Subject: Hand-set brackets for moulding robots

Dear design office,

We sell end-of-arm parts from a catalogue to small injection moulding shops. They ask for a set of three adjustable brackets for the tool frame of a take-out robot: one with an air-worked sprue gripper, one with an air-worked pressing pad, one with a suction cup. We expect 400 sets a year, as a middle-priced product.

The sprue gripper must reach 200 mm from the frame and point any way. It carries 0.1 kg of runner, takes sprues of 3 to 10 mm, and presses with 32 N per jaw on a sprue 15 mm in from the tips. The pad works 100 mm from the frame, adjusts 60 mm in height, pushes 25 N over 8 mm and helps hold 0.3 kg against a customer's stop. The cup reaches 250 mm, adjusts 80 mm in height, lifts 0.3 kg and gives 12 mm on touching. All loads are at 3 g. One fitter sets everything with hexagon keys, and it must stay put. The set should weigh under 700 g.

Frame members are 30 mm wide, with one pair of tapped holes across them, 8 mm from the open end: M4, 14 mm apart, for the sprue bracket; M5, 17 mm apart, for the others. The first must slide 15 mm on its screws, the others 40 mm. The gripper must also fit customers' own holders: 10 mm shank, or two M4 screws 16 mm apart.

The robot gives one switched 6 bar line to each air tool (M5 ports, proof 8 bar) and 60 kPa of vacuum. With the air off, both tools must let go. Expect a cycle every 20 seconds, two shifts, in a warm, dry hall. Fresh mouldings must not be marked.

We have a general machine shop and the usual outside suppliers for casting, moulding, sheet work, printing, springs, heat treatment, plating and catalogue pneumatics.

Regards,
Product manager

# The design

Three tools, three different jobs. The sprue gripper is light but must point anywhere. The pad pushes hard at short reach. The cup lifts 0.3 kg at the longest reach. At 3 g the payloads become 3 N, 9 N and 9 N. These, with the pad's own thrust, decide which joint goes where.

**Joints that must not creep**

For the gripper I want many small joints. A chain of ball joints would point anywhere, but every joint needs two spherical seats. Flat lugs crossed at 90° give the same freedom, and one link can be used over and over. Each link is 12 mm square with 41 mm between hinges, and its two half-thickness lugs have an 8 mm radius. An M4 screw pulls plain faces together over a spring washer. With 3 kN of preload, friction of 0.15 and a mean radius of 5.6 mm, a hinge holds 0.15 × 3000 × 0.0056 = 2.5 N m.

The first hinge sees the payload at the jaw tips, 3 N × 0.246 m = 0.7 N m. The chain's own mass adds about (0.060 × 0.203 + 0.072 × 0.098) × 29.4 = 0.6 N m. That makes 1.3 N m, so the hinge holds 1.9 times the load. The post below it turns on one M6 screw, which at 5 kN and a mean radius of 4.9 mm holds 0.15 × 5000 × 0.0049 = 3.7 N m.

Reach settles the count and the length. Pointing straight out, plate 3, post 18, four links 164 and gripper 82 make 267 mm. Pointing sideways, the gripper lies only 16 mm beyond the last hinge, which makes 3 + 18 + 164 + 16 = 201 mm. There four links of 31 mm would give 161 mm and three of 41 mm 160 mm, and both would miss the 200.

Could the same chain carry the cup? At 250 mm the payload alone puts 9 N × 0.23 m = 2.1 N m on the first hinge, and the chain's own mass uses up what is left. So the cup gets two round bars instead, a 20 mm upright and a 12 mm arm. The end of each bar carries an angle clamp, with a pivot screw and a second M5 screw in an arc slot. At the shoulder the load is 9 × 0.158 + 0.16 × 0.065 × 29.4 = 1.7 N m. The slot screw works at 20 mm radius, so even 2 kN of preload holds 0.15 × 2000 × 0.020 = 6 N m. The slot's ends also stop the swing at 90°.

The pad stands on a 20 mm post with one lug and one M5 screw. Its worst load is its own thrust: 47 N at the pad's centre, 32 mm from the pivot, is 1.5 N m. The friction face has a mean radius of 5.2 mm, so at 4.5 kN it holds 0.15 × 4500 × 0.0052 = 3.5 N m. A fork would give two faces, but one lug is enough and leaves the side open.

Both posts slide and turn in split clamp bases, a left and a right one. One M5 pinch screw at 3 kN gives at least 2 × 0.15 × 3000 × 0.010 = 9 N m. By the same sum one M4 screw holds 5.4 N m on the 12 mm arm and 4.5 N m on the gripper's shank. The tails are 28 mm wide for the 30 mm members. Their 52 mm slots let M5 screws travel 46 mm, and the foot plate's slots give M4 screws 18 mm. Drilling the posts out at 13 mm takes about 34 g from the upright and 27 g from the swivel post.

**One air line per tool**

With one switched line, air must close and a spring must open. In the gripper two 12 mm pistons lie back to back and push the jaw tails apart. At 6 bar each gives 68 N. Shut is the worst position: the piston's lever is 17.1 mm, the seal drags about 2 N, and the spring pushes back 21 N at 7.7 mm. The jaw force 26 mm from the pin is (66 × 17.1 − 21 × 7.7) / 26 = 37 N. A 10 mm bore would give only 23 N. The jaws open to nearly 14 mm at that point and shut to under 1 mm between the tooth crests.

I leave the jaws uncoupled. A gear or wedge between them would centre the sprue, but the chain is set to the sprue anyway, so the jaws settle where it lies.

For the pad, a catalogue round cylinder would still need a bracket and something to stop the pad turning. I put a 10 mm bore, two guide pin holes and the fixing holes into one block of 36 × 29 × 18 mm. The return spring gives 7.8 N at rest and 11.8 N at full stroke, so the push falls to 47 − 12 − 2 = 33 N. A side load of 9 N on the pad acts 41 mm from the guide ring and 23 mm from the plug, which are 18 mm apart. It costs 0.2 × 9 × (41 + 23) / 18 = 6 N in friction, leaving about 27 N. So the pad is centred on the rod, though it then hangs 9 mm below the block. Set 8 mm higher, almost level with the block's underside, it would lose another 2 × 0.2 × 33 × 8 / 18 = 6 N, and 21 N would miss the 25. An 8 mm bore has 30 N to start with and would end near 10 N.

In both tools the seals enter through wider mouths and 30° ramps, and no seal crosses a port.

The cup rides on a hollow stem in two lined bushes, 23.5 mm apart between centres. It gives 15 mm against a spring of 5 to 11.5 N. Side load on the front bush is 9 × 102 / 23.5 = 39 N, or about 1.1 MPa on a 6 × 6 mm bush. The bought 40 mm bellows cup is rated at 39 N at 60 kPa, against 9 N needed. The hose pushes onto a barb turned on the stem, so the adapter is the only screwed joint in the vacuum line.

**Making 400 sets**

This volume does not pay for casting dies, and most pieces need reamed bores and flat friction faces anyway. I mill the blocks, links and clamps from 6061-T6 and turn the bars. The jaws are 7075-T6. Everything in aluminium is anodised, and running fits are cut with room for the coat. The foot plate is a flat profile, so it is laser-cut. Jaw pistons and end plug are turned from acetal, which slides on aluminium and steel. The stem sleeve and cup adapter are turned from brass hexagon, so their spanner flats come with the bar. Only the pad needs a mould, a simple two-plate one for silicone. Seals, bushes, washers, screws, rings, fittings and the cup are bought; the springs are wound to order.

**Putting it together, and keeping it going**

The gripper goes together on the bench: sealed pistons, one jaw and its pin, then the spring, the other jaw and its pin. It is pinched into the holder after the chain is built up from the foot. The pad cylinder loads entirely from the front: piston, spring, plug, snap ring, then plate and pad. A worn seal comes out the same way. The stem is built on the bench and slid into its clamp. Customers run their own hoses; a 4 mm hose lies in a groove along the cylinder. On the robot the fitter bolts the bases down, lines the tools up on a sample moulding and tightens from base to tip.

**Against the brief**

- Reach: met for the pad axis, 124 mm, and the cup, 288 mm with both arm pinch screws gripping. The gripper meets it too, with 267 mm pointing straight out and 201 mm pointing sideways.
- Height adjustment: met, 69 mm for the pad and about 92 mm for the cup.
- Slide on the frame: met, with 18 mm for the gripper, 46 mm for the cup and 44 mm for the pad, whose base has a head that steps down past the member's end.
- Pointing any way: met, but the last hinge folds fully only with the gripper rolled flat.
- Staying put at 3 g: met by calculation; creep under vibration is to be tested.
- Sprues of 3 to 10 mm and 32 N per jaw: the opening is met, from under 1 to nearly 14 mm. The force isn't shown: 37 N less about 3 N of friction at the pin and the jaw's tail leaves 34 N, too near 32 on assumed friction. It must be measured at 6 bar; if it is short, the jaws need longer tails.
- Pad: stroke met at 10 mm. The push is met by calculation, with 33 N against 25, when nothing drags on the pad. Under a side load of 9 N, 33 − 6 = 27 N is too close to call; it is still to be tested, and a shortfall means a longer block with its bearings further apart. At full tilt the pad clears the post by 3.5 mm, but pointed straight back at the base it needs the post 13 mm up from its lowest. At friction of 0.3 on two faces, 27 N holds 16 N against 9.
- Cup: met, 15 mm of give and 39 N of hold in a straight pull; a sideways pull at 3 g is to be tested.
- Mass: met, about 621 g.
- 8 bar: met by calculation. The gripper's thinnest pressurised wall, 1.5 mm, sees 0.8 × 6 / 1.5 = 3 MPa, and the cylinder's, 1.3 mm beside a guide hole, 0.8 × 5 / 1.3 = 3 MPa; 6061-T6 yields near 275 MPa.
- Shank, 16 mm holes, M5 ports and hexagon keys for setting: met.
- Letting go with the air off: met by the springs. On the open jaws 15 × 7 = 105 N mm beats the seal's 2 × 18 = 36, and the pad's 7.8 N beats 2 N of seal drag plus 3.4 N from a 9 N side load. One hazard stays open: lost air drops the sprue and can free the pad's moulding, and lost vacuum drops the cup's. They could hit someone, so the robot's fence must keep people out from under its whole path, and a shop whose fence stops short has to extend it. The product manager must still confirm that the instructions will say so.
- Life at this duty in a warm, dry hall and marking of fresh mouldings: to be tested.
- Price: not costed.

Some weak spots remain. The jaw spring bows as the jaws shut and leans on its greased pocket; if the life test wears either, the spring needs a guide. The cylinder block has walls under 1 mm around its fixing and guide holes, though none of those holds pressure. Pulling the arm out its last 8 mm leaves only one pinch screw on it. The joint screws run in plain aluminium threads, which will wear if they are reset very often.

design.py (build123d, millimetres) builds the pieces and their assembly, and ends with product, the parts list, where each made piece names the folder of its shop programs. Its other words: bodies: what moves as one, the first standing still; joins: how the copies of a body hold; joints: a tree, each at 0 in the pose drawn; flexible: thin and springy; stops: copies that meet at the end of a range; followers: pushed along until they touch; springs: their two ends; order: each copy with the way it comes from, and how far; show: about six seconds of the product at work; stands: false if it is held, hung or bolted down; mounted: what a wall, door or bench holds; part_of: the larger machine; yearly: how many are made in a year; spec: the ratings, loads, sizes and flows of such a product; drives: what moves each axis; tools: tool points with their payload. Part 1 of 2:

FILE: design.py
"""Set of three hand-set end-of-arm brackets for a take-out robot.

A: a chain of crossed links with a pneumatic sprue gripper.
B: a swivel post with a miniature air cylinder and a silicone pad.
C: a two-tube arm with a sprung vacuum stem and a bellows cup.
"""
import math

from build123d import *


# ---- Threads and fits
PITCH = {3: 0.5, 4: 0.7, 5: 0.8, 6: 1.0}
CORE = {3: 2.5, 4: 3.3, 5: 4.2, 6: 5.0}  # tap drills
CLEAR = {3: 3.4, 4: 4.3, 5: 5.5, 6: 6.6}  # clearance drills
CAP = {4: (7, 3), 5: (8.5, 4), 6: (10, 5)}  # ISO 4762: head diameter, key
LOCK = {4: (4.1, 7, 1.2), 5: (5.1, 8.8, 1.6), 6: (6.1, 9.9, 1.6)}  # DIN 7980: bore, outside, thickness
LOW_CAP = (2.8, 2.5)  # DIN 7984 M4: head height, key
WASHER = (5.3, 10, 1)  # ISO 7089 M5, in steel or nylon
WIDE_WASHER = (6.4, 18, 1.6)  # ISO 7093 M6
PLAY = 0.04  # off every shaft that turns or slides in its bore, as finished
COAT, HARD_COAT = 0.01, 0.025  # anodising; half grows outward, so a diameter changes by one thickness
COATED_PLAY = PLAY + 2 * COAT  # as cut, where anodising or acetal needs more room
HARD_PLAY = 0.08  # as cut, at a hard anodised piece
PISTON_PLAY = 0.1
BUSH_TIGHT = 0.04  # wrapped bushes are sold that much over their H7 seat
LEAD = 0.5  # lead-in at bores and shaft ends
EDGE = 0.5  # chamfer on the rims of the clamps and the swivel lug
POINT = 140  # drill point
# The pistons have miniature Y lip seals, which drag about 2 N; seals, bores and pins are greased at assembly
SEAL_SECTION, SEAL_H, SEAL_LIP, GLAND_W = 1.5, 2.1, 0.15, 2.4
SEAL_RELIEF, SEAL_RAMP = 0.6, 30  # a seal travels through a wider bore, and down a ramp of that angle into its own
RAMP_L = SEAL_RELIEF / 2 / math.tan(math.radians(SEAL_RAMP))
PORT = 5  # M5 air ports
AIRWAY = 2.5

# ---- A: foot plate, post, links and holder
FOOT_W, FOOT_L, FOOT_T, FOOT_CORNER = 28, 43.5, 3, 1.5  # FOOT_L from the post to the square end
FOOT_SLOT_W, FOOT_SLOT_L, FOOT_SLOT_X, FOOT_SLOT_PITCH = 4.5, 22.5, 28, 14  # for M4 frame screws
POST_H, POST_BEVEL, POST_SCREW, POST_TAP = 18, 0.7, 6, 9.5
LINK_W, LINK_PITCH = 12, 41
LUG_R, LUG_BLEND, LAP_R, LAP_HORN = 8, 3.5, 8.5, 7  # the lap clears the neighbour's lug
WINDOW_L, WINDOW_W = 11, 7
HINGE_SCREW, HINGE_SWING = 4, 90
HOLDER_T, HOLDER_H, HOLDER_CORNER = 14, 30.5, 2
HOLDER_BORE_Z, HOLDER_PINCH_Z, HOLDER_SLIT = 16, 25, 1

# ---- A: sprue gripper; x runs from the rear face to the tips
GRIP_L, GRIP_W, GRIP_T = 47, 30, 15
GRIP_CROWN, GRIP_NOSE_R, GRIP_BLEND, GRIP_CORNER = 2, 9, 2, 1
SHANK_D, SHANK_L, COLLAR_D, COLLAR_L = 10, 15, 13, 3
GRIP_HOLE_X, GRIP_HOLE_PITCH, GRIP_PORT_X = 4, 16, 5
GRIP_PORT_TAP = 6
GRIP_BORE, GRIP_BORE_X = 12, 14.5
GRIP_MOUTH = GRIP_BORE + SEAL_RELIEF
PIN_D, PIN_X, PIN_PITCH = 3, 32.5, 21
PIN_TIGHT, PIN_DIMPLE, PIN_DIMPLE_DEPTH, PIN_LEAD = 0.02, 1.5, 0.8, 0.3
JAW_SLOT, JAW_SWING = 8, 15
JAW_T = JAW_SLOT - PISTON_PLAY - 2 * HARD_COAT
JAW_BORE = PIN_D + PIN_TIGHT + HARD_PLAY  # a 3.1 reamer; 0.055 of play is left after the coat
JAW_ROOT_Y = PIN_PITCH / 2  # floor of the slot, on which the tails of the open jaws rest
# The jaw, drawn open about its pin: x towards the tip, y outwards
JAW_TIP, JAW_POINT, JAW_KNEE, JAW_TAIL = (39.5, 5.5), (40.7, 0.4), (-8, 4.5), (-20.5, 3.5)
JAW_HEEL = (-3.5, -8.5)  # meets the end of the core when the jaw is shut
JAW_CHIN_X, JAW_HOLLOW_R, JAW_BUMP_R, JAW_BUMP_Y = 3, 2, 2.5, 1
TOOTH_PITCH, TOOTH_DEPTH, TEETH, FIRST_GAP_X = 1.8, 0.75, 15, 39.4
JAW_SPRING_X, JAW_POCKET_D, JAW_POCKET_Y = 7, 6.2, 14
JAW_POCKET_SEAT, JAW_POCKET_RELIEF = 3.5, 1.5  # above its seat the greased pocket is longer, so the spring has room to bow as the jaws shut
# Music wire, stout enough to stand straight between the open jaws; 15 N open and 21 N shut
JAW_SPRING = dict(wire=0.85, outer=5.9, active_coils=21, free_length=35.5, fitted_length=2 * JAW_POCKET_Y)
JAW_PISTON_BOSS, JAW_PISTON_GLAND = (5, 1), 2.2
JAW_LEVER = PIN_X - GRIP_BORE_X
JAW_PISTON_L = PIN_PITCH / 2 + JAW_BUMP_Y - JAW_BUMP_R
SIN_JAW, COS_JAW = math.sin(math.radians(JAW_SWING)), math.cos(math.radians(JAW_SWING))
JAW_STROKE = JAW_LEVER * SIN_JAW + JAW_BUMP_Y * (COS_JAW - 1)
JAW_STOP_X = PIN_X + JAW_HEEL[0] * COS_JAW + JAW_HEEL[1] * SIN_JAW
SEAL_WASHER = (5, 8.5, 1)  # hard fibre, on which the plug is tightened
BARB_GASKET = (5, 8, 1)
FITTING_HEX, FITTING_HEX_L, FITTING_THREAD = 7, 4, 5
PLUG_HEX, PLUG_HEX_L = 6.5, 2.5
BARB_D, BARB_CREST, BARB_L = 4, 4.8, 9  # for 6 x 4 hose

# ---- B and C: clamp bases; x runs from the bore to the slit end
SHAFT_D = 20
BASE_W, BASE_T, BASE_HEAD, BASE_BEVEL, BASE_SLIT = 28, 10, 18.5, 3, 2
TAIL_L, TAIL_T, TAIL_STEP, TAIL_CRANK, TAIL_BLEND = 73, 6, 15, 30, 10
TAIL_SLOT_W, TAIL_SLOT_L, TAIL_SLOT_X, TAIL_SLOT_PITCH = 5.5, 52, 44.5, 17  # for M5 frame screws
BASE_PINCH, BASE_PINCH_X = 5, 13.5

# ---- B: swivel shaft and tongue, about the pivot
SWIVEL_L, SWIVEL_W, SWIVEL_LUG_T = 96, 21, 7.5
SWIVEL_FLOOR, SWIVEL_SHOULDER, SWIVEL_SCREW = 11, 16.5, 5
SHAFT_HOLLOW, SWIVEL_HOLLOW_L = 13, 75
TONGUE_W, TONGUE_T, TONGUE_NECK, TONGUE_H = 14, 10, 13.5, 23

# ---- B: pad cylinder; x runs from its rear face along the rod
CYL_L, CYL_W, CYL_H, CYL_OVERHANG = 36, 29, 18, 28
CYL_SCREW, CYL_SCREW_L, CYL_SCREW_X, CYL_SCREW_PITCH = 4, 25, 26.5, 17
CYL_PORT_X, CYL_RECESS_W, CYL_RECESS_DEPTH, CYL_GROOVE_W = 5, 12.5, 3, 4  # a 4 mm hose lies in the groove
CYL_PORT_TAP = 6.2  # the 4.5 of full thread that ISO 16030 asks, and the tap's lead; the core hole opens behind the seal
CYL_BORE, CYL_STROKE, CYL_ROD = 10, 10, 6
CYL_FLOOR, CYL_ROOM_X, CYL_VENT, CYL_VENT_X = 2.5, 21.5, 1.5, 22.5  # the bore is blind, and its spring room is vented
CYL_ROOM = CYL_BORE + SEAL_RELIEF
CYL_PLUG_D, CYL_PLUG_L, CYL_PLUG_NOSE = 11, 2, 8
CIRCLIP_GROOVE, CIRCLIP_SLOT, CIRCLIP_T, CIRCLIP_W, CIRCLIP_DEPTH = 11.4, 1.1, 1, 1.3, 1.8  # flat snap ring SB 11
CYL_PLUG_X = CYL_L - CIRCLIP_DEPTH - CYL_PLUG_L
# The piston, from the floor of the bore: boss, guide ring and seal between three lands, then a collar that ends the stroke
CYL_BOSS, CYL_PISTON_D, CYL_LAND, CYL_COLLAR_D = (5, 1.5), 9.6, 0.8, 7.4
BAND_BORE, BAND_W, BAND_GAP = 8, 2, 1
CYL_BAND_Z = CYL_BOSS[1] + CYL_LAND
CYL_GLAND_Z = CYL_BAND_Z + BAND_W + CYL_LAND
CYL_PISTON_L = CYL_GLAND_Z + GLAND_W + CYL_LAND
CYL_COLLAR_Z = CYL_PLUG_X - CYL_FLOOR - CYL_STROKE
CYL_SPRING_X = CYL_FLOOR + CYL_PISTON_L
# 7.8 N back and 11.8 N out, at 550 to 830 MPa
CYL_SPRING = dict(wire=0.7, outer=9.2, active_coils=10, free_length=41, fitted_length=round(CYL_PLUG_X - CYL_SPRING_X, 1))
CYL_GAP, ROD_SCREW, ROD_TAP = 4, 3, 6.5
ROD_FLATS, ROD_FLATS_L = 5, 3  # a spanner holds the rod while its screw is tightened
GUIDE_D, GUIDE_L, GUIDE_HOLE, GUIDE_DEPTH = 3, 30, 3.1, 24  # 13 of each pin stays in its reamed hole at full stroke
GUIDE_PILOT, GUIDE_PILOT_DEPTH = 2.9, 25.5
GUIDES = [(-4.2, 6.6), (4.2, -6.6)]  # moved round to pass the fixing screws
PAD_W, PAD_H, PAD_R, PAD_BLEND, PAD_PLATE_T, PAD_T = 26, 36, 2.5, 1, 3, 3
PAD_SKIRT, PAD_LIP = 1, 0.8  # the silicone wraps the plate's rim and hooks behind it
PAD_Y = 0  # centred on the rod, so that the push doesn't tip the piston
NUB, NUB_H, NUB_PITCH, NUBS, NUB_DRAFT = 2.2, 0.7, 3, (8, 11), 15
SUNK_HEAD = 6.72  # ISO 10642 M3

# ---- C: upright, arm and angle clamps, each about its pivot
UPRIGHT = dict(d=SHAFT_D, length=131, face=7.5, flat=30, screws=20)
UPRIGHT_HOLLOW_L = 95
ARM = dict(d=12, length=94, face=5, flat=22, screws=15)
ARM_OUT = 62  # from the large clamp to the arm's pivot
C_DROP, ARM_IN, ARM_PULL = 93, 41.5, 8  # travel of the upright and the arm in their clamps
CLAMP_T, CLAMP_FOOT, CLAMP_TOP, CLAMP_BORE_Z, CLAMP_BEVEL, CLAMP_CORNER = 18, 10.5, 33.5, 20.5, 5, 4.5
CLAMP_SLIT, CLAMP_PINCH, CLAMP_PINCH_Z, CLAMP_PINCH_IN = 1.5, 4, 29.5, 7.5
FAN_SCREW, FAN_SWING, FAN_CORNER = 5, 90, 4
FAN_WASHERS = (LOCK[FAN_SCREW][2], WASHER[2])  # a spring washer at the pivot, a flat one on the slot
LARGE = dict(front=9.5, fan=28.5, plate=5, slot=UPRIGHT["screws"])
SMALL = dict(front=7, fan=21, plate=4, slot=ARM["screws"])

# ---- C: vacuum stem; z runs from the clamp's front face to the cup
SLEEVE_HEX, SLEEVE_HEX_L = 15, 3.5
SLEEVE_L = 25.5  # it runs 5 past the rear pinch screw, and leaves room in the clamp for the stop washer and clip
STEM_D, STEM_FREE, STEM_STROKE = 6, 38.5, 15
STEM_TUBE, STEM_BORE = 6.35, 2.1  # stainless tube 1/4 x 0.083 inch
STEM_TAIL_D, STEM_SHOULDER, SLEEVE_ROOM, SLEEVE_WEB = 5, -3, 6.5, 5.2  # the shoulder meets the web at the end of the stroke
STEM_BUSH, TAIL_BUSH = (STEM_D, 8, 6), (STEM_TAIL_D, 7, 5)
STEM_NOSE, ADAPTER_TAP = (6, 7), 8.5  # size and length of the thread for the adapter, whose tap goes its lead further
POINT_PLAY = 0.3  # beyond the thread a point seats on the floor of the core hole
STEM_FLATS, STEM_FLATS_L, STEM_FLATS_IN = 5, 4, 1  # a spanner holds the rod while the adapter is tightened
CLIP_GROOVE, CLIP_D, CLIP_T, CLIP_SLOT = 4, 9, 0.7, 0.75  # DIN 6799 4
TAIL_COLLAR, TAIL_BARB_L = 2, 5  # from the stop washer to the hose, and the barb for 6 x 4 hose
STEM_SEAT = SLEEVE_HEX_L + STEM_FREE
STEM_CLIP_Z = -SLEEVE_L - WASHER[2]
STEM_END_Z = STEM_CLIP_Z - TAIL_COLLAR - TAIL_BARB_L
STEM_SPRING = dict(wire=0.75, outer=10, active_coils=8, free_length=50, fitted_length=STEM_FREE)  # 5 to 11.5 N
ADAPTER_HEX, ADAPTER_L = 13, 9
SPIGOT_D, SPIGOT_L, SPIGOT_HEAD, SPIGOT_HEAD_L = 8, 7, 10.5, 3
CUP_LIP, CUP_FOLDS, CUP_WAIST, CUP_NECK, CUP_NECK_BEVEL = 40.5, (39, 38), 25, 16.5, 1
CUP_H, CUP_NECK_L, CUP_FOLD_PITCH, CUP_WALL = 28, 10.5, 5.2, 1.4

A_AT, A_TURN = (-70, 0, 15.5), -7
A_BENDS, A_ROLL = (-33.5, -60, -63.5, -62, -19.5), -6
B_AT, B_TURN, B_HEIGHT, B_HEAD_TURN = (65.5, 0, 0), -70, 30, -29.5
C_AT, C_TURN, C_UPRIGHT_TURN = (160, 25, 0), -70.5, 32
C_RISE, C_ROLL, C_NOD = 30.5, 25, 32

UP = (Align.CENTER, Align.CENTER, Align.MIN)
DOWN = (Align.CENTER, Align.CENTER, Align.MAX)
ABOVE = (Align.CENTER, Align.MIN)
THROUGH = 200


# ---- Features that many pieces share; a face's normal points out of the metal
def face_at(point, normal):
    return Plane(origin=point, z_dir=normal)


def drill(face, d, depth, point=POINT):
    """A hole with its full diameter to depth, ending in the drill's point."""
    with Locations(face):
        Cylinder(d / 2, depth, align=DOWN, mode=Mode.SUBTRACT)
    if point < 180:
        with Locations(face.offset(-depth)):
            Cone(0, d / 2, d / 2 / math.tan(math.radians(point / 2)), align=DOWN, mode=Mode.SUBTRACT)


def core_depth(size, depth):
    """The tap drill goes 1.5 pitches beyond the thread."""
    return depth + 1.5 * PITCH[size]


def tap(face, size, depth, point=POINT):
    drill(face, size, depth, 180)
    drill(face, CORE[size], core_depth(size, depth), point)


def lead_in(face, d, size=LEAD):
    with Locations(face):
        Cone(d / 2 - size, d / 2 + size, 2 * size, align=DOWN, mode=Mode.SUBTRACT)


def half_section(points):
    """The face between a run of (radius, z) points, to revolve about z."""
    with BuildSketch(Plane.XZ) as section:
        with BuildLine():
            Polyline(*points, close=True)
        make_face()
    return section.sketch


def hexagon(across, length, z=0):
    """A length of hexagon bar with its corners turned off at both ends."""
    flat, corner = across / 2, across / math.sqrt(3)
    drop = (corner - flat) * math.tan(math.radians(30))
    with BuildPart() as nut:
        with BuildSketch(Plane.XY.offset(z)):
            RegularPolygon(flat, 6, major_radius=False)
        extrude(amount=length)
        rim = [(flat - 0.1, z), (corner + 0.1, z + drop + 0.1), (corner + 0.1, z + length - drop - 0.1), (flat - 0.1, z + length)]
        revolve(half_section([(0, z), *rim, (0, z + length)]), axis=Axis.Z, mode=Mode.INTERSECT)
    return nut.part


def ramp(face, bore):
    """The cone that leads a seal from the wider bore above the face into its own."""
    with Locations(face):
        Cone(bore / 2, (bore + SEAL_RELIEF) / 2, RAMP_L, align=DOWN, mode=Mode.SUBTRACT)


def groove(outside, floor, z, width):
    """A groove between two diameters that begins at z, as profile points."""
    return [(outside / 2, z), (floor / 2, z), (floor / 2, z + width), (outside / 2, z + width)]


def gland(outside, bore, z):
    return groove(outside, bore - 2 * SEAL_SECTION, z, GLAND_W)


def lug_outline(plane):
    """A round lug at the plane's origin, blended into a bar that runs up the plane's y."""
    with BuildSketch(plane) as lug:
        Circle(LUG_R)
        Rectangle(LINK_W, LAP_R, align=ABOVE)
        fillet(lug.vertices().filter_by(lambda v: 0 < v.Y < LUG_R and abs(v.X) > 1), LUG_BLEND)
    return lug.sketch


def lap_outline(plane):
    """The room in which the neighbour's lug swings."""
    with BuildSketch(plane) as lap:
        Circle(LAP_R)
        Rectangle(3 * LAP_R, 2 * LAP_HORN)
    return lap.sketch


# ---- Bracket A
def make_foot_plate():
    with BuildPart() as plate:
        with BuildSketch() as outline:
            Rectangle(FOOT_L, FOOT_W, align=(Align.MIN, Align.CENTER))
            chamfer(outline.vertices().group_by(Axis.X)[-1], FOOT_CORNER)
            Circle(FOOT_W / 2)
            Circle(CLEAR[POST_SCREW] / 2, mode=Mode.SUBTRACT)
            with Locations((FOOT_SLOT_X, 0)), GridLocations(0, FOOT_SLOT_PITCH, 1, 2):
                SlotOverall(FOOT_SLOT_L, FOOT_SLOT_W, mode=Mode.SUBTRACT)
        extrude(amount=FOOT_T)
    return plate.part


def make_post():
    hinge = Plane(origin=(0, 0, POST_H), x_dir=(0, -1, 0), z_dir=(1, 0, 0))
    with BuildPart() as post:
        Box(LINK_W, LINK_W, POST_H, align=UP)
        chamfer(post.edges().group_by(Axis.Z)[0], POST_BEVEL)
        extrude(lug_outline(hinge), LINK_W / 2, dir=hinge.z_dir)
        extrude(lap_outline(hinge), LINK_W, dir=-hinge.z_dir, mode=Mode.SUBTRACT)
        drill(hinge.offset(LINK_W / 2), CLEAR[HINGE_SCREW], LINK_W / 2, 180)
        tap(face_at((0, 0, 0), (0, 0, -1)), POST_SCREW, POST_TAP)
    return post.part


def make_link():
    """Tapped lug below, about x; plain lug above, about y."""
    lower = Plane(origin=(0, 0, 0), x_dir=(0, -1, 0), z_dir=(-1, 0, 0))
    upper = Plane(origin=(0, 0, LINK_PITCH), x_dir=(-1, 0, 0), z_dir=(0, -1, 0))
    with BuildPart() as link:
        Box(LINK_W, LINK_W, LINK_PITCH, align=UP)
        for hinge, hole in ((lower, HINGE_SCREW), (upper, CLEAR[HINGE_SCREW])):
            extrude(lug_outline(hinge), LINK_W / 2, dir=hinge.z_dir)
            extrude(lap_outline(hinge), LINK_W, dir=-hinge.z_dir, mode=Mode.SUBTRACT)
            drill(hinge.offset(LINK_W / 2), hole, LINK_W / 2, 180)
        for side in (Plane.YZ, Plane.XZ):
            with BuildSketch(side):
                with Locations((0, LINK_PITCH / 2)):
                    SlotOverall(WINDOW_L, WINDOW_W, rotation=90)
            extrude(amount=LINK_W, both=True, mode=Mode.SUBTRACT)
    return link.part


def make_gripper_holder():
    hinge = Plane(origin=(0, 0, 0), x_dir=(0, -1, 0), z_dir=(-1, 0, 0))
    with BuildPart() as holder:
        Box(HOLDER_T, LINK_W, HOLDER_H, align=UP)
        chamfer(holder.edges().filter_by(Axis.X).group_by(Axis.Z)[-1], HOLDER_CORNER)
        extrude(lug_outline(hinge), HOLDER_T / 2, dir=hinge.z_dir)
        extrude(lap_outline(hinge), HOLDER_T, dir=-hinge.z_dir, mode=Mode.SUBTRACT)
        drill(hinge.offset(HOLDER_T / 2), HINGE_SCREW, HOLDER_T / 2, 180)
        mouth = face_at((0, -LINK_W / 2, HOLDER_BORE_Z), (0, -1, 0))
        drill(mouth, SHANK_D, LINK_W, 180)
        lead_in(mouth, SHANK_D)
        pinch = face_at((HOLDER_T / 2, 0, HOLDER_PINCH_Z), (1, 0, 0))
        drill(pinch, HINGE_SCREW, HOLDER_T, 180)
        drill(pinch, CLEAR[HINGE_SCREW], HOLDER_T / 2, 180)
        with Locations((0, 0, HOLDER_BORE_Z)):
            Box(HOLDER_SLIT, THROUGH, HOLDER_H, align=UP, mode=Mode.SUBTRACT)
    return holder.part


def gripper_outline(rear=0):
    """The body's plan, with its crowned nose."""
    with BuildSketch() as plan:
        with BuildLine():
            side = GRIP_L - GRIP_CROWN
            Polyline((side, GRIP_W / 2), (rear, GRIP_W / 2), (rear, -GRIP_W / 2), (side, -GRIP_W / 2))
            ThreePointArc((side, -GRIP_W / 2), (GRIP_L, 0), (side, GRIP_W / 2))
        make_face()
        fillet(plan.vertices().group_by(Axis.X)[-1], GRIP_NOSE_R)
    return plan.sketch


def make_gripper_body():
    with BuildPart() as body:
        extrude(gripper_outline(), GRIP_T / 2, both=True)
        rims = body.edges().group_by(Axis.Z)
        fillet((rims[0] + rims[-1]).filter_by(lambda e: e.center().X > 1), GRIP_BLEND)
        with BuildSketch():
            with GridLocations(0, GRIP_W, 1, 2):
                RegularPolygon(GRIP_CORNER, 4)
        extrude(amount=GRIP_T, both=True, mode=Mode.SUBTRACT)
        # Collar and shank
        rear, shank = face_at((0, 0, 0), (-1, 0, 0)), (SHANK_D - HARD_PLAY) / 2
        with Locations(rear):
            Cylinder(COLLAR_D / 2, COLLAR_L, align=UP)
            Cylinder(shank, SHANK_L, align=UP)
        chamfer(body.faces().sort_by(Axis.X)[0].edges(), LEAD)
        # Slot for the jaws, round the core that holds the pistons
        with BuildSketch() as slot:
            with Locations((GRIP_BORE_X, 0)):
                Rectangle(GRIP_L, 2 * GRIP_W, align=(Align.MIN, Align.CENTER))
            Rectangle(JAW_STOP_X, 2 * JAW_ROOT_Y, align=(Align.MIN, Align.CENTER), mode=Mode.SUBTRACT)
        extrude(amount=JAW_SLOT / 2, both=True, mode=Mode.SUBTRACT)
        drill(face_at((GRIP_BORE_X, GRIP_W / 2, 0), (0, 1, 0)), GRIP_BORE, GRIP_W, 180)
        # Wider mouths let the seals pass the edges of the slot
        for side in (-1, 1):
            floor = face_at((GRIP_BORE_X, side * JAW_ROOT_Y, 0), (0, side, 0))
            with Locations(floor):
                Cylinder(GRIP_MOUTH / 2, GRIP_W, align=UP, mode=Mode.SUBTRACT)
            ramp(floor, GRIP_BORE)
        # Either port feeds the middle of the bore
        tap(rear.offset(SHANK_L), PORT, GRIP_PORT_TAP)
        drill(rear.offset(SHANK_L), AIRWAY, SHANK_L + GRIP_BORE_X, 180)
        tap(face_at((GRIP_PORT_X, 0, GRIP_T / 2), (0, 0, 1)), PORT, GRIP_PORT_TAP)
        with Locations((GRIP_HOLE_X, 0, 0)), GridLocations(0, GRIP_HOLE_PITCH, 1, 2):
            Hole(CLEAR[4] / 2)
        with Locations((PIN_X, 0, 0)), GridLocations(0, PIN_PITCH, 1, 2):
            Hole(PIN_D / 2)
    return body.part


def jaw_edge(x):
    """The line of the tooth crests; it lies along the gripper when the jaw is shut."""
    return JAW_POINT[1] + (x - JAW_POINT[0]) * SIN_JAW / COS_JAW


TOOTH_GAPS = [(x, jaw_edge(x) + TOOTH_DEPTH) for x in (FIRST_GAP_X - k * TOOTH_PITCH for k in range(TEETH))]


def jaw_outline():
    """The tail ends in a round bump, which the piston pushes."""
    chin, hollow = (JAW_CHIN_X, jaw_edge(JAW_CHIN_X)), (JAW_HEEL[0], 0)
    bump_end = (math.sqrt(JAW_BUMP_R**2 - JAW_BUMP_Y**2) - JAW_LEVER, 0)
    with BuildSketch() as outline:
        with BuildLine():
            Polyline(bump_end, hollow, JAW_HEEL, chin, JAW_POINT, JAW_TIP, JAW_KNEE, JAW_TAIL, (JAW_TAIL[0], JAW_BUMP_Y))
            RadiusArc((JAW_TAIL[0], JAW_BUMP_Y), bump_end, -JAW_BUMP_R)
        make_face()
        fillet([outline.vertices().sort_by_distance(corner)[0] for corner in (hollow, bump_end)], JAW_HOLLOW_R)
    return outline.sketch


def make_jaw():
    with BuildPart() as jaw:
        extrude(jaw_outline(), JAW_T / 2, both=True)
        with BuildSketch():
            with Locations(*TOOTH_GAPS):
                RegularPolygon(TOOTH_PITCH, 4, align=(Align.CENTER, Align.MAX))
        extrude(amount=JAW_T, both=True, mode=Mode.SUBTRACT)
        Hole(JAW_BORE / 2)
        pocket = Plane(origin=(JAW_SPRING_X, -PIN_PITCH / 2, 0), x_dir=(1, 0, 0), z_dir=(0, -1, 0))
        drill(pocket, JAW_POCKET_D, JAW_POCKET_Y, 180)
        with BuildSketch(pocket):
            with Locations((JAW_POCKET_RELIEF / 2, 0)):
                SlotCenterToCenter(JAW_POCKET_RELIEF, JAW_POCKET_D)
        extrude(amount=JAW_POCKET_SEAT - JAW_POCKET_Y, mode=Mode.SUBTRACT)
    return jaw.part


def make_jaw_pin():
    with BuildPart() as pin:
        Cylinder((PIN_D + PIN_TIGHT) / 2, GRIP_T)
        chamfer(pin.edges().filter_by(GeomType.CIRCLE), PIN_LEAD)
        drill(Plane.XY.offset(GRIP_T / 2), PIN_DIMPLE, PIN_DIMPLE_DEPTH)
    return pin.part


def make_jaw_piston():
    """The two pistons rest boss to boss, and the air gets in round the bosses."""
    r, (boss_d, boss_l) = (GRIP_BORE - PISTON_PLAY) / 2, JAW_PISTON_BOSS
    with BuildPart() as piston:
        revolve(half_section([(0, 0), (boss_d / 2, 0), (boss_d / 2, boss_l), (r, boss_l), *gland(2 * r, GRIP_BORE, JAW_PISTON_GLAND), (r, JAW_PISTON_L), (0, JAW_PISTON_L)]), axis=Axis.Z)
        chamfer(piston.faces().sort_by(Axis.Z)[-1].edges(), LEAD)
    return piston.part


# ---- Clamp bases of B and C
TAIL_PLANE = Plane.XY.rotated((0, 0, 180 + TAIL_CRANK))  # its x runs along the tail


def make_right_base():
    """Flat side at z = 0; the thick head stands above the tail."""
    crank = BASE_W / 2 * math.tan(math.radians(TAIL_CRANK / 2))
    with BuildPart() as base:
        with BuildSketch() as plan:
            with BuildLine():
                tail = [TAIL_PLANE.from_local_coords((TAIL_L, side * BASE_W / 2)) for side in (-1, 1)]
                Polyline((crank, -BASE_W / 2), (BASE_HEAD, -BASE_W / 2), (BASE_HEAD, BASE_W / 2), (-crank, BASE_W / 2), *tail, close=True)
            make_face()
            fillet(plan.vertices().sort_by_distance((crank, -BASE_W / 2))[0], TAIL_BLEND)
        extrude(amount=BASE_T)
        chamfer(base.faces().sort_by(Axis.X)[-1].edges().filter_by(Axis.Y), BASE_BEVEL)
        with Locations(TAIL_PLANE), Locations((TAIL_STEP, 0, TAIL_T)):
            Box(TAIL_L, 2 * BASE_W, BASE_T, align=(Align.MIN, Align.CENTER, Align.MIN), mode=Mode.SUBTRACT)
        with BuildSketch(TAIL_PLANE):
            with Locations((TAIL_SLOT_X, 0)), GridLocations(0, TAIL_SLOT_PITCH, 1, 2):
                SlotOverall(TAIL_SLOT_L, TAIL_SLOT_W)
        extrude(amount=BASE_T, mode=Mode.SUBTRACT)
        Hole(SHAFT_D / 2)
        chamfer([e for face in base.faces().filter_by(Plane.XY) for hole in face.inner_wires() for e in hole.edges()], LEAD)
        pinch = face_at((BASE_PINCH_X, BASE_W / 2, BASE_T / 2), (0, 1, 0))
        drill(pinch, BASE_PINCH, BASE_W, 180)
        drill(pinch, CLEAR[BASE_PINCH], BASE_W / 2, 180)
        Box(2 * BASE_HEAD, BASE_SLIT, THROUGH, align=(Align.MIN, Align.CENTER, Align.CENTER), mode=Mode.SUBTRACT)
    return base.part


def make_left_base():
    """Flat side at z = 0; the thick head hangs below the tail."""
    with BuildPart() as base:
        add(mirror(make_right_base(), about=Plane.XY, mode=Mode.PRIVATE))
    return base.part


# ---- Bracket B
SWIVEL_FACE = SWIVEL_LUG_T - SWIVEL_W / 2  # y of the lug's friction face


def make_swivel_shaft():
    with BuildPart() as shaft:
        with BuildSketch(Plane.XZ):
            Circle(SWIVEL_W / 2)
            Rectangle(SWIVEL_W, SWIVEL_SHOULDER, align=(Align.CENTER, Align.MAX))
        extrude(amount=SWIVEL_W / 2, both=True)
        chamfer(shaft.faces().sort_by(Axis.Y)[0].edges().sort_by(Axis.Z)[1:], EDGE)
        with Locations((0, SWIVEL_FACE, -SWIVEL_FLOOR)):
            Box(THROUGH, THROUGH, THROUGH, align=(Align.CENTER, Align.MIN, Align.MIN), mode=Mode.SUBTRACT)
        drill(face_at((0, -SWIVEL_W / 2, 0), (0, -1, 0)), CLEAR[SWIVEL_SCREW], SWIVEL_LUG_T, 180)
        with Locations((0, 0, -SWIVEL_L)):
            Cylinder((SHAFT_D - COATED_PLAY) / 2, SWIVEL_L - SWIVEL_SHOULDER, align=UP)
        chamfer(shaft.faces().sort_by(Axis.Z)[0].edges(), LEAD)
        drill(face_at((0, 0, -SWIVEL_L), (0, 0, -1)), SHAFT_HOLLOW, SWIVEL_HOLLOW_L)
    return shaft.part


def make_tongue():
    with BuildPart() as tongue:
        with BuildSketch(Plane.XZ):
            Circle(TONGUE_W / 2)
            Rectangle(TONGUE_W, TONGUE_NECK, align=ABOVE)
            Circle(SWIVEL_SCREW / 2, mode=Mode.SUBTRACT)
        extrude(amount=TONGUE_T / 2, both=True)
        with Locations((0, 0, TONGUE_NECK)):
            Box(TONGUE_W, CYL_W, TONGUE_H - TONGUE_NECK, align=UP)
        for side in (-1, 1):
            drill(face_at((CYL_SCREW_X - CYL_OVERHANG, side * CYL_SCREW_PITCH / 2, TONGUE_H), (0, 0, 1)), CYL_SCREW, TONGUE_H - TONGUE_NECK, 180)
    return tongue.part


def make_cylinder_body():
    side = Plane(origin=(0, -CYL_W / 2, 0), x_dir=(1, 0, 0), z_dir=(0, -1, 0))
    front = face_at((CYL_L, 0, 0), (1, 0, 0))
    with BuildPart() as body:
        Box(CYL_L, CYL_W, CYL_H, align=(Align.MIN, Align.CENTER, Align.CENTER))
        # Recess for the air fitting, and the groove for its hose
        with BuildSketch(side):
            SlotCenterToCenter(2 * CYL_PORT_X, CYL_RECESS_W)
            Rectangle(THROUGH, CYL_GROOVE_W)
        extrude(amount=-CYL_RECESS_DEPTH, mode=Mode.SUBTRACT)
        # From the front: plug seat, spring room and bore; no seal passes a hole or an edge
        drill(front, CYL_PLUG_D, CYL_L - CYL_PLUG_X, 180)
        lead_in(front, CYL_PLUG_D, PIN_LEAD)
        with Locations(front.offset(-CIRCLIP_DEPTH)):
            Cylinder(CIRCLIP_GROOVE / 2, CIRCLIP_SLOT, align=UP, mode=Mode.SUBTRACT)
        drill(front, CYL_ROOM, CYL_L - CYL_ROOM_X, 180)
        drill(front, CYL_BORE, CYL_L - CYL_FLOOR, 180)
        ramp(front.offset(CYL_ROOM_X - CYL_L), CYL_BORE)
        for y, z in GUIDES:
            mouth = face_at((CYL_L, y, z), (1, 0, 0))
            drill(mouth, GUIDE_HOLE, GUIDE_DEPTH, 180)
            drill(mouth, GUIDE_PILOT, GUIDE_PILOT_DEPTH)
        tap(face_at((CYL_PORT_X, CYL_RECESS_DEPTH - CYL_W / 2, 0), (0, -1, 0)), PORT, CYL_PORT_TAP)
        drill(face_at((CYL_VENT_X, CYL_W / 2, 0), (0, 1, 0)), CYL_VENT, CYL_W / 2, 180)
        with Locations((CYL_SCREW_X, 0, 0)), GridLocations(0, CYL_SCREW_PITCH, 1, 2):
            Hole(CLEAR[CYL_SCREW] / 2)
    return body.part


ROD_L = CYL_L + CYL_GAP - CYL_FLOOR


def make_piston_rod():
    """The steel piston clears the bore; its guide ring and the end plug take the pad's moment."""
    r, collar, rod, (boss_d, boss_l) = CYL_PISTON_D / 2, CYL_COLLAR_D / 2, (CYL_ROD - COATED_PLAY) / 2, CYL_BOSS
    grooves = groove(CYL_PISTON_D, BAND_BORE, CYL_BAND_Z, BAND_W) + gland(CYL_PISTON_D, CYL_BORE, CYL_GLAND_Z)
    with BuildPart() as piston:
        revolve(half_section([(0, 0), (boss_d / 2, 0), (boss_d / 2, boss_l), (r, boss_l), *grooves, (r, CYL_PISTON_L), (collar, CYL_PISTON_L),
                              (collar, CYL_COLLAR_Z), (rod, CYL_COLLAR_Z), (rod, ROD_L), (0, ROD_L)]), axis=Axis.Z)
        chamfer(piston.faces().sort_by(Axis.Z)[-1].edges(), PIN_LEAD)
        tap(Plane.XY.offset(ROD_L), ROD_SCREW, ROD_TAP)
        with Locations((0, 0, ROD_L)), GridLocations(ROD_FLATS + CYL_ROD, 0, 2, 1):
            Box(CYL_ROD, CYL_ROD, ROD_FLATS_L, align=DOWN, mode=Mode.SUBTRACT)
    return piston.part


def make_end_plug():
    """The rod's bearing, the spring's seat and the buffer at the end of the stroke; its nose passes through the circlip."""
    with BuildPart() as plug:
        Cylinder((CYL_PLUG_D - COATED_PLAY) / 2, CYL_PLUG_L, align=UP)
        Cylinder(CYL_PLUG_NOSE / 2, CYL_L - CYL_PLUG_X, align=UP)
        Hole(CYL_ROD / 2)
    return plug.part


def pad_outline(inset=0, z=0):
    with BuildSketch(Plane.XY.offset(z)) as outline:
        RectangleRounded(PAD_W - 2 * inset, PAD_H - 2 * inset, PAD_R - inset)
    return outline.sketch


def make_pad_plate():
    """Origin on the rod's axis, z along the rod, y up."""
    with BuildPart() as plate:
        with BuildSketch():
            with Locations((0, PAD_Y)):
                add(pad_outline(PAD_SKIRT))
            with Locations(*GUIDES):
                Circle((GUIDE_D - PIN_TIGHT) / 2, mode=Mode.SUBTRACT)
        extrude(amount=PAD_PLATE_T)
        with Locations((0, 0, PAD_PLATE_T)):
            CounterSinkHole(CLEAR[ROD_SCREW] / 2, SUNK_HEAD / 2, counter_sink_angle=90)
    return plate.part


PAD_BACK = -PAD_PLATE_T - PAD_SKIRT


def pad_room():
    """The room for the plate, and the window behind it."""
    with BuildPart() as room:
        extrude(pad_outline(PAD_SKIRT), -PAD_PLATE_T)
        extrude(pad_outline(PAD_SKIRT + PAD_LIP), PAD_BACK)
    return room.part


def make_pad():
    """A cap that is stretched over the plate, whose front lies at z = 0; studded face up."""
    with BuildPart() as nub:
        with BuildSketch(Plane.XY.offset(PAD_T)):
            Rectangle(NUB, NUB)
        extrude(amount=NUB_H, taper=NUB_DRAFT)
    with BuildPart() as pad:
        extrude(pad_outline(z=PAD_BACK), PAD_T - PAD_BACK)
        fillet(pad.edges().group_by(Axis.Z)[-1], PAD_BLEND)
        add(pad_room(), mode=Mode.SUBTRACT)
        with GridLocations(NUB_PITCH, NUB_PITCH, *NUBS):
            add(nub.part)
    return pad.part


# ---- Bracket C
def flatted_bar(d, length, face, flat, screws, hollow=0):
    """A domed bar that hangs from its pivot; the fan plate lies on the flat at y = 0."""
    r = (d - COATED_PLAY) / 2
    with BuildPart() as bar:
        with BuildSketch(Plane.XZ):
            with BuildLine():
                Polyline((0, r), (0, -length), (r - LEAD, -length), (r, LEAD - length), (r, 0))
                RadiusArc((r, 0), (0, r), -r)
            make_face()
        revolve(axis=Axis.Z)
        for y, way in ((0, Align.MIN), (-face, Align.MAX)):
            with Locations((0, y, -flat)):
                Box(THROUGH, THROUGH, THROUGH, align=(Align.CENTER, way, Align.MIN), mode=Mode.SUBTRACT)
        for z in (0, -screws):
            drill(face_at((0, 0, z), (0, 1, 0)), FAN_SCREW, d, 180)
        if hollow:
            drill(face_at((0, 0, -length), (0, 0, -1)), SHAFT_HOLLOW, hollow)
    return bar.part


def make_upright():
    return flatted_bar(**UPRIGHT, hollow=UPRIGHT_HOLLOW_L)


def make_arm():
    return flatted_bar(**ARM)


def pinch_places(size):
    return CLAMP_PINCH_IN - size["front"], size["fan"] - CLAMP_PINCH_IN


def angle_clamp(size):
    """A split block on a fan plate. The pivot is the y axis, and the tube lies on the plate at y = 0."""
    front, fan, plate = size["front"], size["fan"], size["plate"]
    middle = Plane.XZ.offset(-plate / 2)
    with BuildLine() as swing:
        CenterArc((0, 0), size["slot"], -FAN_SWING, FAN_SWING)
    with BuildPart() as clamp:
        with Locations((-front, plate / 2, CLAMP_FOOT)):
            Box(front + fan, CLAMP_T, CLAMP_TOP - CLAMP_FOOT, align=(Align.MIN, Align.CENTER, Align.MIN))
        chamfer(clamp.edges().filter_by(Axis.Y).group_by(Axis.Z)[-1], CLAMP_CORNER)
        chamfer(clamp.edges().filter_by(Axis.X).group_by(Axis.Z)[0], CLAMP_BEVEL)
        chamfer([edge for cheek in clamp.faces().filter_by(Plane.XZ) for edge in cheek.edges().sort_by(Axis.Z)[1:]], EDGE)
        with BuildSketch(middle) as outline:
            with BuildLine():
                toe = (FAN_CORNER - front, -math.sqrt(fan**2 - (front - FAN_CORNER) ** 2))
                Polyline((fan, 0), (fan, CLAMP_FOOT), (-front, CLAMP_FOOT), (-front, toe[1] + FAN_CORNER), toe)
                RadiusArc(toe, (fan, 0), -fan)
            make_face()
            Circle(CLEAR[FAN_SCREW] / 2, mode=Mode.SUBTRACT)
            SlotArc(swing.line.edge(), CLEAR[FAN_SCREW], mode=Mode.SUBTRACT)
        extrude(amount=plate / 2, both=True)
        tube_side = clamp.faces().filter_by(Plane.XZ).sort_by(Axis.Y)[1]
        chamfer(tube_side.inner_wires().sort_by(SortBy.LENGTH)[-1].edges(), EDGE)
        mouth = face_at((-front, plate / 2, CLAMP_BORE_Z), (-1, 0, 0))
        drill(mouth, ARM["d"], front + fan, 180)
        lead_in(mouth, ARM["d"])
        for x in pinch_places(size):
            back = face_at((x, (plate + CLAMP_T) / 2, CLAMP_PINCH_Z), (0, 1, 0))
            drill(back, CLAMP_PINCH, CLAMP_T, 180)
            drill(back, CLEAR[CLAMP_PINCH], CLAMP_T / 2, 180)
            lead_in(face_at((x, (plate - CLAMP_T) / 2, CLAMP_PINCH_Z), (0, -1, 0)), CLAMP_PINCH, PIN_LEAD)
        with Locations((0, plate / 2, CLAMP_BORE_Z)):
            Box(THROUGH, CLAMP_SLIT, CLAMP_TOP, align=UP, mode=Mode.SUBTRACT)
    return clamp.part


def make_large_clamp():
    return angle_clamp(LARGE)


def make_small_clamp():
    return angle_clamp(SMALL)


def make_stem_sleeve():
    with BuildPart() as sleeve:
        add(hexagon(SLEEVE_HEX, SLEEVE_HEX_L))
        Cylinder((ARM["d"] - COATED_PLAY) / 2, SLEEVE_L, align=DOWN)
        chamfer(sleeve.faces().sort_by(Axis.Z)[0].edges(), LEAD)
        front, rear = Plane.XY.offset(SLEEVE_HEX_L), face_at((0, 0, -SLEEVE_L), (0, 0, -1))
        for mouth, (_, seat, length) in ((front, STEM_BUSH), (rear, TAIL_BUSH)):
            drill(mouth, seat, length, 180)
            lead_in(mouth, seat, PIN_LEAD)
        drill(front, SLEEVE_ROOM, SLEEVE_HEX_L - STEM_SHOULDER + STEM_STROKE, 180)
        Hole(SLEEVE_WEB / 2)
    return sleeve.part


def stem_nose():
    """The thread for the adapter and the point beyond it, as (radius, z)."""
    size, length = STEM_NOSE
    r, point_r, start = size / 2, (CORE[size] - POINT_PLAY) / 2, STEM_SEAT + length
    return [(r, STEM_SEAT), (r, start - r + point_r), (point_r, start), (point_r, STEM_SEAT + core_depth(size, ADAPTER_TAP))]


def make_stem_rod():
    """One tube from the hose to the adapter; its tail has the groove for the clip, and a barb that passes the bush."""
    r, tail, bore, nose = (STEM_D - PLAY) / 2, (STEM_TAIL_D - PLAY) / 2, STEM_BORE / 2, stem_nose()
    crest, collar = STEM_END_Z + TAIL_BARB_L / 2, STEM_END_Z + TAIL_BARB_L
    barb = [(BARB_D / 2 - 0.1, STEM_END_Z), (BARB_CREST / 2, crest), (BARB_D / 2, crest), (BARB_D / 2, collar), (tail, collar)]
    with BuildPart() as rod:
        revolve(half_section([(bore, STEM_END_Z), *barb, *groove(2 * tail, CLIP_GROOVE, STEM_CLIP_Z - CLIP_T, CLIP_SLOT),
                              (tail, STEM_SHOULDER), (r, STEM_SHOULDER), (r, STEM_SEAT), *nose, (bore, nose[-1][1])]), axis=Axis.Z)
        with Locations((0, 0, STEM_SEAT - STEM_FLATS_IN)), GridLocations(STEM_FLATS + STEM_D, 0, 2, 1):
            Box(STEM_D, STEM_D, STEM_FLATS_L, align=DOWN, mode=Mode.SUBTRACT)
    return rod.part


def make_cup_adapter():
    neck, tip = ADAPTER_L + SPIGOT_L, ADAPTER_L + SPIGOT_L + SPIGOT_HEAD_L
    with BuildPart() as adapter:
        add(hexagon(ADAPTER_HEX, ADAPTER_L))
        revolve(half_section([(0, ADAPTER_L), (SPIGOT_D / 2, ADAPTER_L), (SPIGOT_D / 2, neck), (SPIGOT_HEAD / 2, neck), (SPIGOT_HEAD / 2, neck + LEAD), (SPIGOT_D / 2, tip), (0, tip)]), axis=Axis.Z)
        seat = face_at((0, 0, 0), (0, 0, -1))
        tap(seat, STEM_NOSE[0], ADAPTER_TAP, 180)
        drill(seat, AIRWAY, tip, 180)
    return adapter.part


def coil(size):
    with BuildPart() as spring:
        Cylinder(size["outer"] / 2, size["fitted_length"], align=UP)
        Hole(size["outer"] / 2 - size["wire"])
    return spring.part


def make_jaw_spring():
    return coil(JAW_SPRING)


def make_return_spring():
    return coil(CYL_SPRING)


def make_stem_spring():
    return coil(STEM_SPRING)


# ---- Bought parts
def cap_screw(size, length, high=None, key=None):
    head, high, key = CAP[size][0], high or size, key or CAP[size][1]
    with BuildPart() as screw:
        Cylinder(head / 2, high, align=UP)
        Cylinder(size / 2, length, align=DOWN)
        rims = screw.edges().filter_by(GeomType.CIRCLE).sort_by(Axis.Z)
        chamfer([rims[0], rims[-1]], size / 10)
        with BuildSketch(Plane.XY.offset(high)):
            RegularPolygon(key / 2, 6, major_radius=False)
        extrude(amount=-0.55 * high, mode=Mode.SUBTRACT)
    return screw.part


def sunk_screw(size, length):
    with BuildPart() as screw:
        revolve(half_section([(0, 0), (SUNK_HEAD / 2, 0), (size / 2, (size - SUNK_HEAD) / 2), (size / 2, PIN_LEAD - length), (size / 2 - PIN_LEAD, -length), (0, -length)]), axis=Axis.Z)
        with BuildSketch():
            RegularPolygon(1, 6, major_radius=False)
        extrude(amount=-1.3, mode=Mode.SUBTRACT)
    return screw.part


def ring(bore, outside, thickness):
    with BuildPart() as washer:
        Cylinder(outside / 2, thickness, align=UP)
        Hole(bore / 2)
    return washer.part


def bush(bore, seat, length):
    return ring(bore, seat + BUSH_TIGHT, length)


def lock_ring(size):
    bore, outside, thickness = LOCK[size]
    with BuildPart() as washer:
        add(ring(bore, outside, thickness))
        with Locations(Location((outside / 2, 0, thickness / 2), (30, 0, 0))):
            Box(outside / 2, 0.25, 4 * thickness, mode=Mode.SUBTRACT)
    return washer.part


def lip_seal(bore):
    """The seal for a piston in that bore, with its lips free; they face -z, and its heel lies at z = 0."""
    outer, inner, lip, crotch = bore / 2, bore / 2 - SEAL_SECTION, 0.5, -SEAL_H / 2
    with BuildPart() as seal:
        revolve(half_section([(inner, 0), (inner, crotch), (inner - SEAL_LIP, -SEAL_H), (inner - SEAL_LIP + lip, -SEAL_H), ((inner + outer) / 2, crotch),
                              (outer + SEAL_LIP - lip, -SEAL_H), (outer + SEAL_LIP, -SEAL_H), (outer - 0.1, crotch), (outer - 0.1, 0)]), axis=Axis.Z)
    return seal.part


def split_ring(bore, outside, thickness, gap):
    with BuildPart() as band:
        add(ring(bore, outside, thickness))
        Box(outside, gap, THROUGH, align=(Align.MIN, Align.CENTER, Align.CENTER), mode=Mode.SUBTRACT)
    return band.part


def make_guide_pin():
    with BuildPart() as pin:
        Cylinder(GUIDE_D / 2, GUIDE_L, align=UP)
        chamfer(pin.edges().filter_by(GeomType.CIRCLE), PIN_LEAD)
    return pin.part


def make_circlip():
    return split_ring(CIRCLIP_GROOVE - 2 * CIRCLIP_W, CIRCLIP_GROOVE, CIRCLIP_T, gap=3)


def make_stem_clip():
    mouth = 0.8 * CLIP_GROOVE
    return split_ring(CLIP_GROOVE, CLIP_D, CLIP_T, mouth)


def make_port_plug():
    with BuildPart() as plug:
        add(hexagon(PLUG_HEX, PLUG_HEX_L))
        Cylinder(PORT / 2, FITTING_THREAD, align=DOWN)
        chamfer(plug.faces().sort_by(Axis.Z)[0].edges(), LEAD)
    return plug.part


def make_hose_barb():
    barbs = 2
    step = BARB_L / (barbs + 1)
    with BuildPart() as barb:
        add(hexagon(FITTING_HEX, FITTING_HEX_L))
        Cylinder(PORT / 2, FITTING_THREAD, align=DOWN)
        chamfer(barb.faces().sort_by(Axis.Z)[0].edges(), LEAD)
        Cylinder(BARB_D / 2, FITTING_HEX_L + step, align=UP)
        with Locations(*[(0, 0, FITTING_HEX_L + (k + 1) * step) for k in range(barbs)]):
            Cone(BARB_CREST / 2, BARB_D / 2 - 0.1, step, align=UP)
        Hole(AIRWAY / 2)
    return barb.part


def make_bellows_cup():
    """Neck at z = 0, stretched over the adapter's spigot; two folds, then the lip."""
    half, grip = CUP_WALL / 2, 0.2
    outside, inside = [(CUP_NECK / 2 - CUP_NECK_BEVEL, 0), (CUP_NECK / 2, CUP_NECK_BEVEL), (CUP_NECK / 2, CUP_NECK_L)], []
    for fold, z in zip(CUP_FOLDS, (CUP_H - 2 * CUP_FOLD_PITCH, CUP_H - CUP_FOLD_PITCH)):
        waist = z + CUP_FOLD_PITCH / 2
        outside += [(fold / 2 - half, z - half - grip), (fold / 2, z - grip), (fold / 2, z + grip), (fold / 2 - half, z + half), (CUP_WAIST / 2, waist - grip), (CUP_WAIST / 2, waist + grip)]
        inside += [(fold / 2 - 3 * CUP_WALL, z), (CUP_WAIST / 2 - CUP_WALL - half, waist - CUP_WALL + grip), (CUP_WAIST / 2 - CUP_WALL - half, waist + half)]
    lip = [(CUP_LIP / 2, CUP_H - LEAD), (CUP_LIP / 2, CUP_H), (CUP_LIP / 2 - half, CUP_H), (CUP_WAIST / 2 + CUP_WALL, CUP_H - CUP_WALL + grip)]
    neck = [(SPIGOT_HEAD / 2, CUP_NECK_L + 1), (SPIGOT_HEAD / 2, SPIGOT_L), (SPIGOT_D / 2 - grip, SPIGOT_L), (SPIGOT_D / 2 - grip, 0)]
    with BuildPart() as cup:
        revolve(half_section(outside + lip + inside[::-1] + neck), axis=Axis.Z)
    return cup.part

# ---- Frames of the links, from each base outwards
TO_X, TO_Y, FLIP = Rot(0, 90, 0), Rot(-90, 0, 0), Rot(180, 0, 0)  # turn a part's z to +x, to +y, to -z

foot_at = Pos(*A_AT) * Rot(0, 0, A_TURN)
post_at = foot_at * Pos(0, 0, FOOT_T)
hinges = [post_at * Pos(0, 0, POST_H) * Rot(A_BENDS[0], 0, 0)]
for bend in A_BENDS[1:]:
    hinges.append(hinges[-1] * Pos(0, 0, LINK_PITCH) * Rot(0, 0, -90) * Rot(bend, 0, 0))
holder_at = hinges[-1]
gripper_at = holder_at * Pos(0, -LINK_W / 2 - COLLAR_L, HOLDER_BORE_Z) * Rot(0, A_ROLL, 0) * Plane(origin=(0, 0, 0), x_dir=(0, -1, 0), z_dir=(1, 0, 0)).location
sides = [gripper_at, gripper_at * FLIP]
jaws_at = [side * Pos(PIN_X, PIN_PITCH / 2, 0) for side in sides]
pistons_at = [side * Pos(GRIP_BORE_X, 0, 0) * TO_Y for side in sides]
jaw_spring_at = gripper_at * Pos(PIN_X + JAW_SPRING_X, -JAW_POCKET_Y, 0) * TO_Y
face_port_at = gripper_at * Pos(GRIP_PORT_X, 0, GRIP_T / 2)
rear_port_at = gripper_at * Pos(-SHANK_L, 0, 0) * TO_X * FLIP

left_base_at = Pos(*B_AT) * Pos(0, 0, B_HEIGHT) * Rot(0, 0, B_TURN)
swivel_at = Pos(*B_AT) * Pos(0, 0, SWIVEL_L) * Rot(0, 0, B_HEAD_TURN)
swivel_screw_at = swivel_at * Pos(0, -SWIVEL_W / 2, 0) * TO_Y * FLIP
tongue_at = swivel_at * Pos(0, SWIVEL_FACE + TONGUE_T / 2, 0)
cylinder_at = tongue_at * Pos(-CYL_OVERHANG, 0, TONGUE_H + CYL_H / 2)
bore_at = cylinder_at * Plane.YZ.location
piston_at = bore_at * Pos(0, 0, CYL_FLOOR)
pad_plate_at = bore_at * Pos(0, 0, CYL_L + CYL_GAP)
pad_at = pad_plate_at * Pos(0, PAD_Y, PAD_PLATE_T)

right_base_at = Pos(*C_AT) * Rot(0, 0, C_TURN)
upright_at = Pos(*C_AT) * Pos(0, 0, UPRIGHT["length"]) * Rot(0, 0, C_UPRIGHT_TURN)
large_at = upright_at * Rot(0, C_RISE, 0)
elbow_at = large_at * Pos(-LARGE["front"] - ARM_OUT, LARGE["plate"] / 2, CLAMP_BORE_Z) * Rot(C_ROLL, 0, 0)
arm_at = elbow_at * Rot(0, -90, 0)
small_at = elbow_at * Rot(0, -C_NOD, 0)
stem_at = small_at * Pos(-SMALL["front"], SMALL["plate"] / 2, CLAMP_BORE_Z) * Rot(0, -90, 0) * Rot(0, 0, 90 - C_ROLL)
cup_at = stem_at * Pos(0, 0, STEM_SEAT + ADAPTER_L)
lower_fan_screws = [upright_at * Pos(0, LARGE["plate"], -z) * TO_Y for z in (0, UPRIGHT["screws"])]
upper_fan_screws = [arm_at * Pos(0, SMALL["plate"], -z) * TO_Y for z in (0, ARM["screws"])]
pinch_screws = [at * Pos(x, (size["plate"] + CLAMP_T) / 2, CLAMP_PINCH_Z) * TO_Y for at, size in ((large_at, LARGE), (small_at, SMALL)) for x in pinch_places(size)]

if __name__ == "__main__":
    link, jaw, jaw_pin, jaw_piston, guide_pin = make_link(), make_jaw(), make_jaw_pin(), make_jaw_piston(), make_guide_pin()
    hinge_screw, lock_washer, jaw_seal, washer = cap_screw(HINGE_SCREW, 12), lock_ring(4), lip_seal(GRIP_BORE), ring(*WASHER)
    base_screw, cylinder_screw, clamp_screw = cap_screw(BASE_PINCH, 25), cap_screw(CYL_SCREW, CYL_SCREW_L, *LOW_CAP), cap_screw(CLAMP_PINCH, 16)
    upright_screw, arm_screw, pivot_washer = cap_screw(FAN_SCREW, 14), cap_screw(FAN_SCREW, 12), lock_ring(FAN_SCREW)
    assembly = Compound(children=[
        foot_at * make_foot_plate(),  # Foot plate-1
        post_at * make_post(),  # Post-1
        foot_at * FLIP * ring(*WIDE_WASHER),  # Post washer-1
        foot_at * FLIP * Pos(0, 0, WIDE_WASHER[2]) * lock_ring(POST_SCREW),  # Post lock washer-1
        foot_at * FLIP * Pos(0, 0, WIDE_WASHER[2] + LOCK[POST_SCREW][2]) * cap_screw(POST_SCREW, 14),  # Post screw-1
        *[at * link for at in hinges[:-1]],  # Link
        holder_at * make_gripper_holder(),  # Gripper holder-1
        *[at * Pos(LINK_W / 2, 0, 0) * TO_X * lock_washer for at in hinges],  # Lock washer
        *[at * Pos(LINK_W / 2 + LOCK[4][2], 0, 0) * TO_X * hinge_screw for at in hinges],  # Hinge screw
        holder_at * Pos(HOLDER_T / 2, 0, HOLDER_PINCH_Z) * TO_X * lock_washer,  # Lock washer-6
        holder_at * Pos(HOLDER_T / 2 + LOCK[4][2], 0, HOLDER_PINCH_Z) * TO_X * cap_screw(HINGE_SCREW, 14),  # Holder screw-1
        gripper_at * make_gripper_body(),  # Gripper body-1
        *[at * jaw for at in jaws_at],  # Jaw
        *[gripper_at * Pos(PIN_X, side * PIN_PITCH / 2, 0) * jaw_pin for side in (1, -1)],  # Jaw pin
        *[at * jaw_piston for at in pistons_at],  # Jaw piston
        *[at * Pos(0, 0, JAW_PISTON_GLAND + GLAND_W) * jaw_seal for at in pistons_at],  # Jaw seal
        jaw_spring_at * make_jaw_spring(),  # Jaw spring-1
        face_port_at * ring(*SEAL_WASHER),  # Plug washer-1
        face_port_at * Pos(0, 0, SEAL_WASHER[2]) * make_port_plug(),  # Port plug-1
        rear_port_at * ring(*BARB_GASKET),  # Barb gasket-1
        rear_port_at * Pos(0, 0, BARB_GASKET[2]) * make_hose_barb(),  # Hose barb-1
        left_base_at * make_left_base(),  # Left base-1
        left_base_at * Pos(BASE_PINCH_X, BASE_W / 2, -BASE_T / 2) * TO_Y * base_screw,  # Base screw-1
        swivel_at * make_swivel_shaft(),  # Swivel shaft-1
        tongue_at * make_tongue(),  # Tongue-1
        swivel_screw_at * cap_screw(SWIVEL_SCREW, 16),  # Swivel screw-1
        cylinder_at * make_cylinder_body(),  # Cylinder body-1
        *[cylinder_at * Pos(CYL_SCREW_X, side * CYL_SCREW_PITCH / 2, CYL_H / 2) * cylinder_screw for side in (-1, 1)],  # Cylinder screw
        bore_at * Pos(0, 0, CYL_SPRING_X) * make_return_spring(),  # Return spring-1
        piston_at * make_piston_rod(),  # Piston rod-1
        piston_at * Pos(0, 0, CYL_BAND_Z) * split_ring(BAND_BORE, CYL_BORE - COATED_PLAY, BAND_W, BAND_GAP),  # Guide ring-1
        piston_at * Pos(0, 0, CYL_GLAND_Z + GLAND_W) * lip_seal(CYL_BORE),  # Piston seal-1
        bore_at * Pos(0, 0, CYL_PLUG_X) * make_end_plug(),  # End plug-1
        bore_at * Pos(0, 0, CYL_L - CIRCLIP_DEPTH) * make_circlip(),  # Circlip-1
        pad_plate_at * make_pad_plate(),  # Pad plate-1
        *[pad_plate_at * Pos(x, y, PAD_PLATE_T - GUIDE_L) * guide_pin for x, y in GUIDES],  # Guide pin
        pad_plate_at * Pos(0, 0, PAD_PLATE_T) * sunk_screw(ROD_SCREW, 8),  # Rod screw-1
        pad_at * make_pad(),  # Pad-1
        right_base_at * make_right_base(),  # Right base-1
        right_base_at * Pos(BASE_PINCH_X, BASE_W / 2, BASE_T / 2) * TO_Y * base_screw,  # Base screw-2
        upright_at * make_upright(),  # Upright-1
        large_at * make_large_clamp(),  # Large clamp-1
        arm_at * make_arm(),  # Arm-1
        small_at * make_small_clamp(),  # Small clamp-1
        *[ats[0] * pivot_washer for ats in (lower_fan_screws, upper_fan_screws)],  # Pivot washer
        *[ats[1] * washer for ats in (lower_fan_screws, upper_fan_screws)],  # Slot washer
        *[at * Pos(0, 0, under) * upright_screw for at, under in zip(lower_fan_screws, FAN_WASHERS)],  # Upright screw
        *[at * Pos(0, 0, under) * arm_screw for at, under in zip(upper_fan_screws, FAN_WASHERS)],  # Arm screw
        *[at * clamp_screw for at in pinch_screws],  # Clamp screw
        stem_at * make_stem_sleeve(),  # Stem sleeve-1
        stem_at * Pos(0, 0, SLEEVE_HEX_L - STEM_BUSH[2]) * bush(*STEM_BUSH),  # Stem bush-1
        stem_at * Pos(0, 0, -SLEEVE_L) * bush(*TAIL_BUSH),  # Tail bush-1
        stem_at * make_stem_rod(),  # Stem rod-1
        stem_at * Pos(0, 0, SLEEVE_HEX_L) * make_stem_spring(),  # Stem spring-1
        stem_at * Pos(0, 0, STEM_CLIP_Z) * washer,  # Stop washer-1
        stem_at * Pos(0, 0, STEM_CLIP_Z - CLIP_T) * make_stem_clip(),  # Stem clip-1
        stem_at * Pos(0, 0, STEM_SEAT) * make_cup_adapter(),  # Cup adapter-1
        cup_at * make_bellows_cup(),  # Bellows cup-1
    ])


# ---- The product
def point(frame, x=0, y=0, z=0):
    return list((frame * Pos(x, y, z)).position)


def way(frame, x, y, z):
    return list((frame * Pos(x, y, z)).position - frame.position)


def joint(name, kind, on, moves, frame, axis, **more):
    return {"name": name, "type": kind, "on": on, "moves": moves, "at": point(frame), "axis": way(frame, *axis), **more}


def in_clamp(low, high):
    """A shaft in a slackened clamp slides that far, and turns all round."""
    return {"slide": [low, high], "turn": [-180, 180]}


def put(copies, frame=None, axis=(0, 0, 1), travel=30):
    """A step of assembly: the copies come from that direction of the frame."""
    step = {"put": [copies] if isinstance(copies, str) else copies}
    return step if frame is None else {**step, "from": way(frame, *axis), "travel": travel}
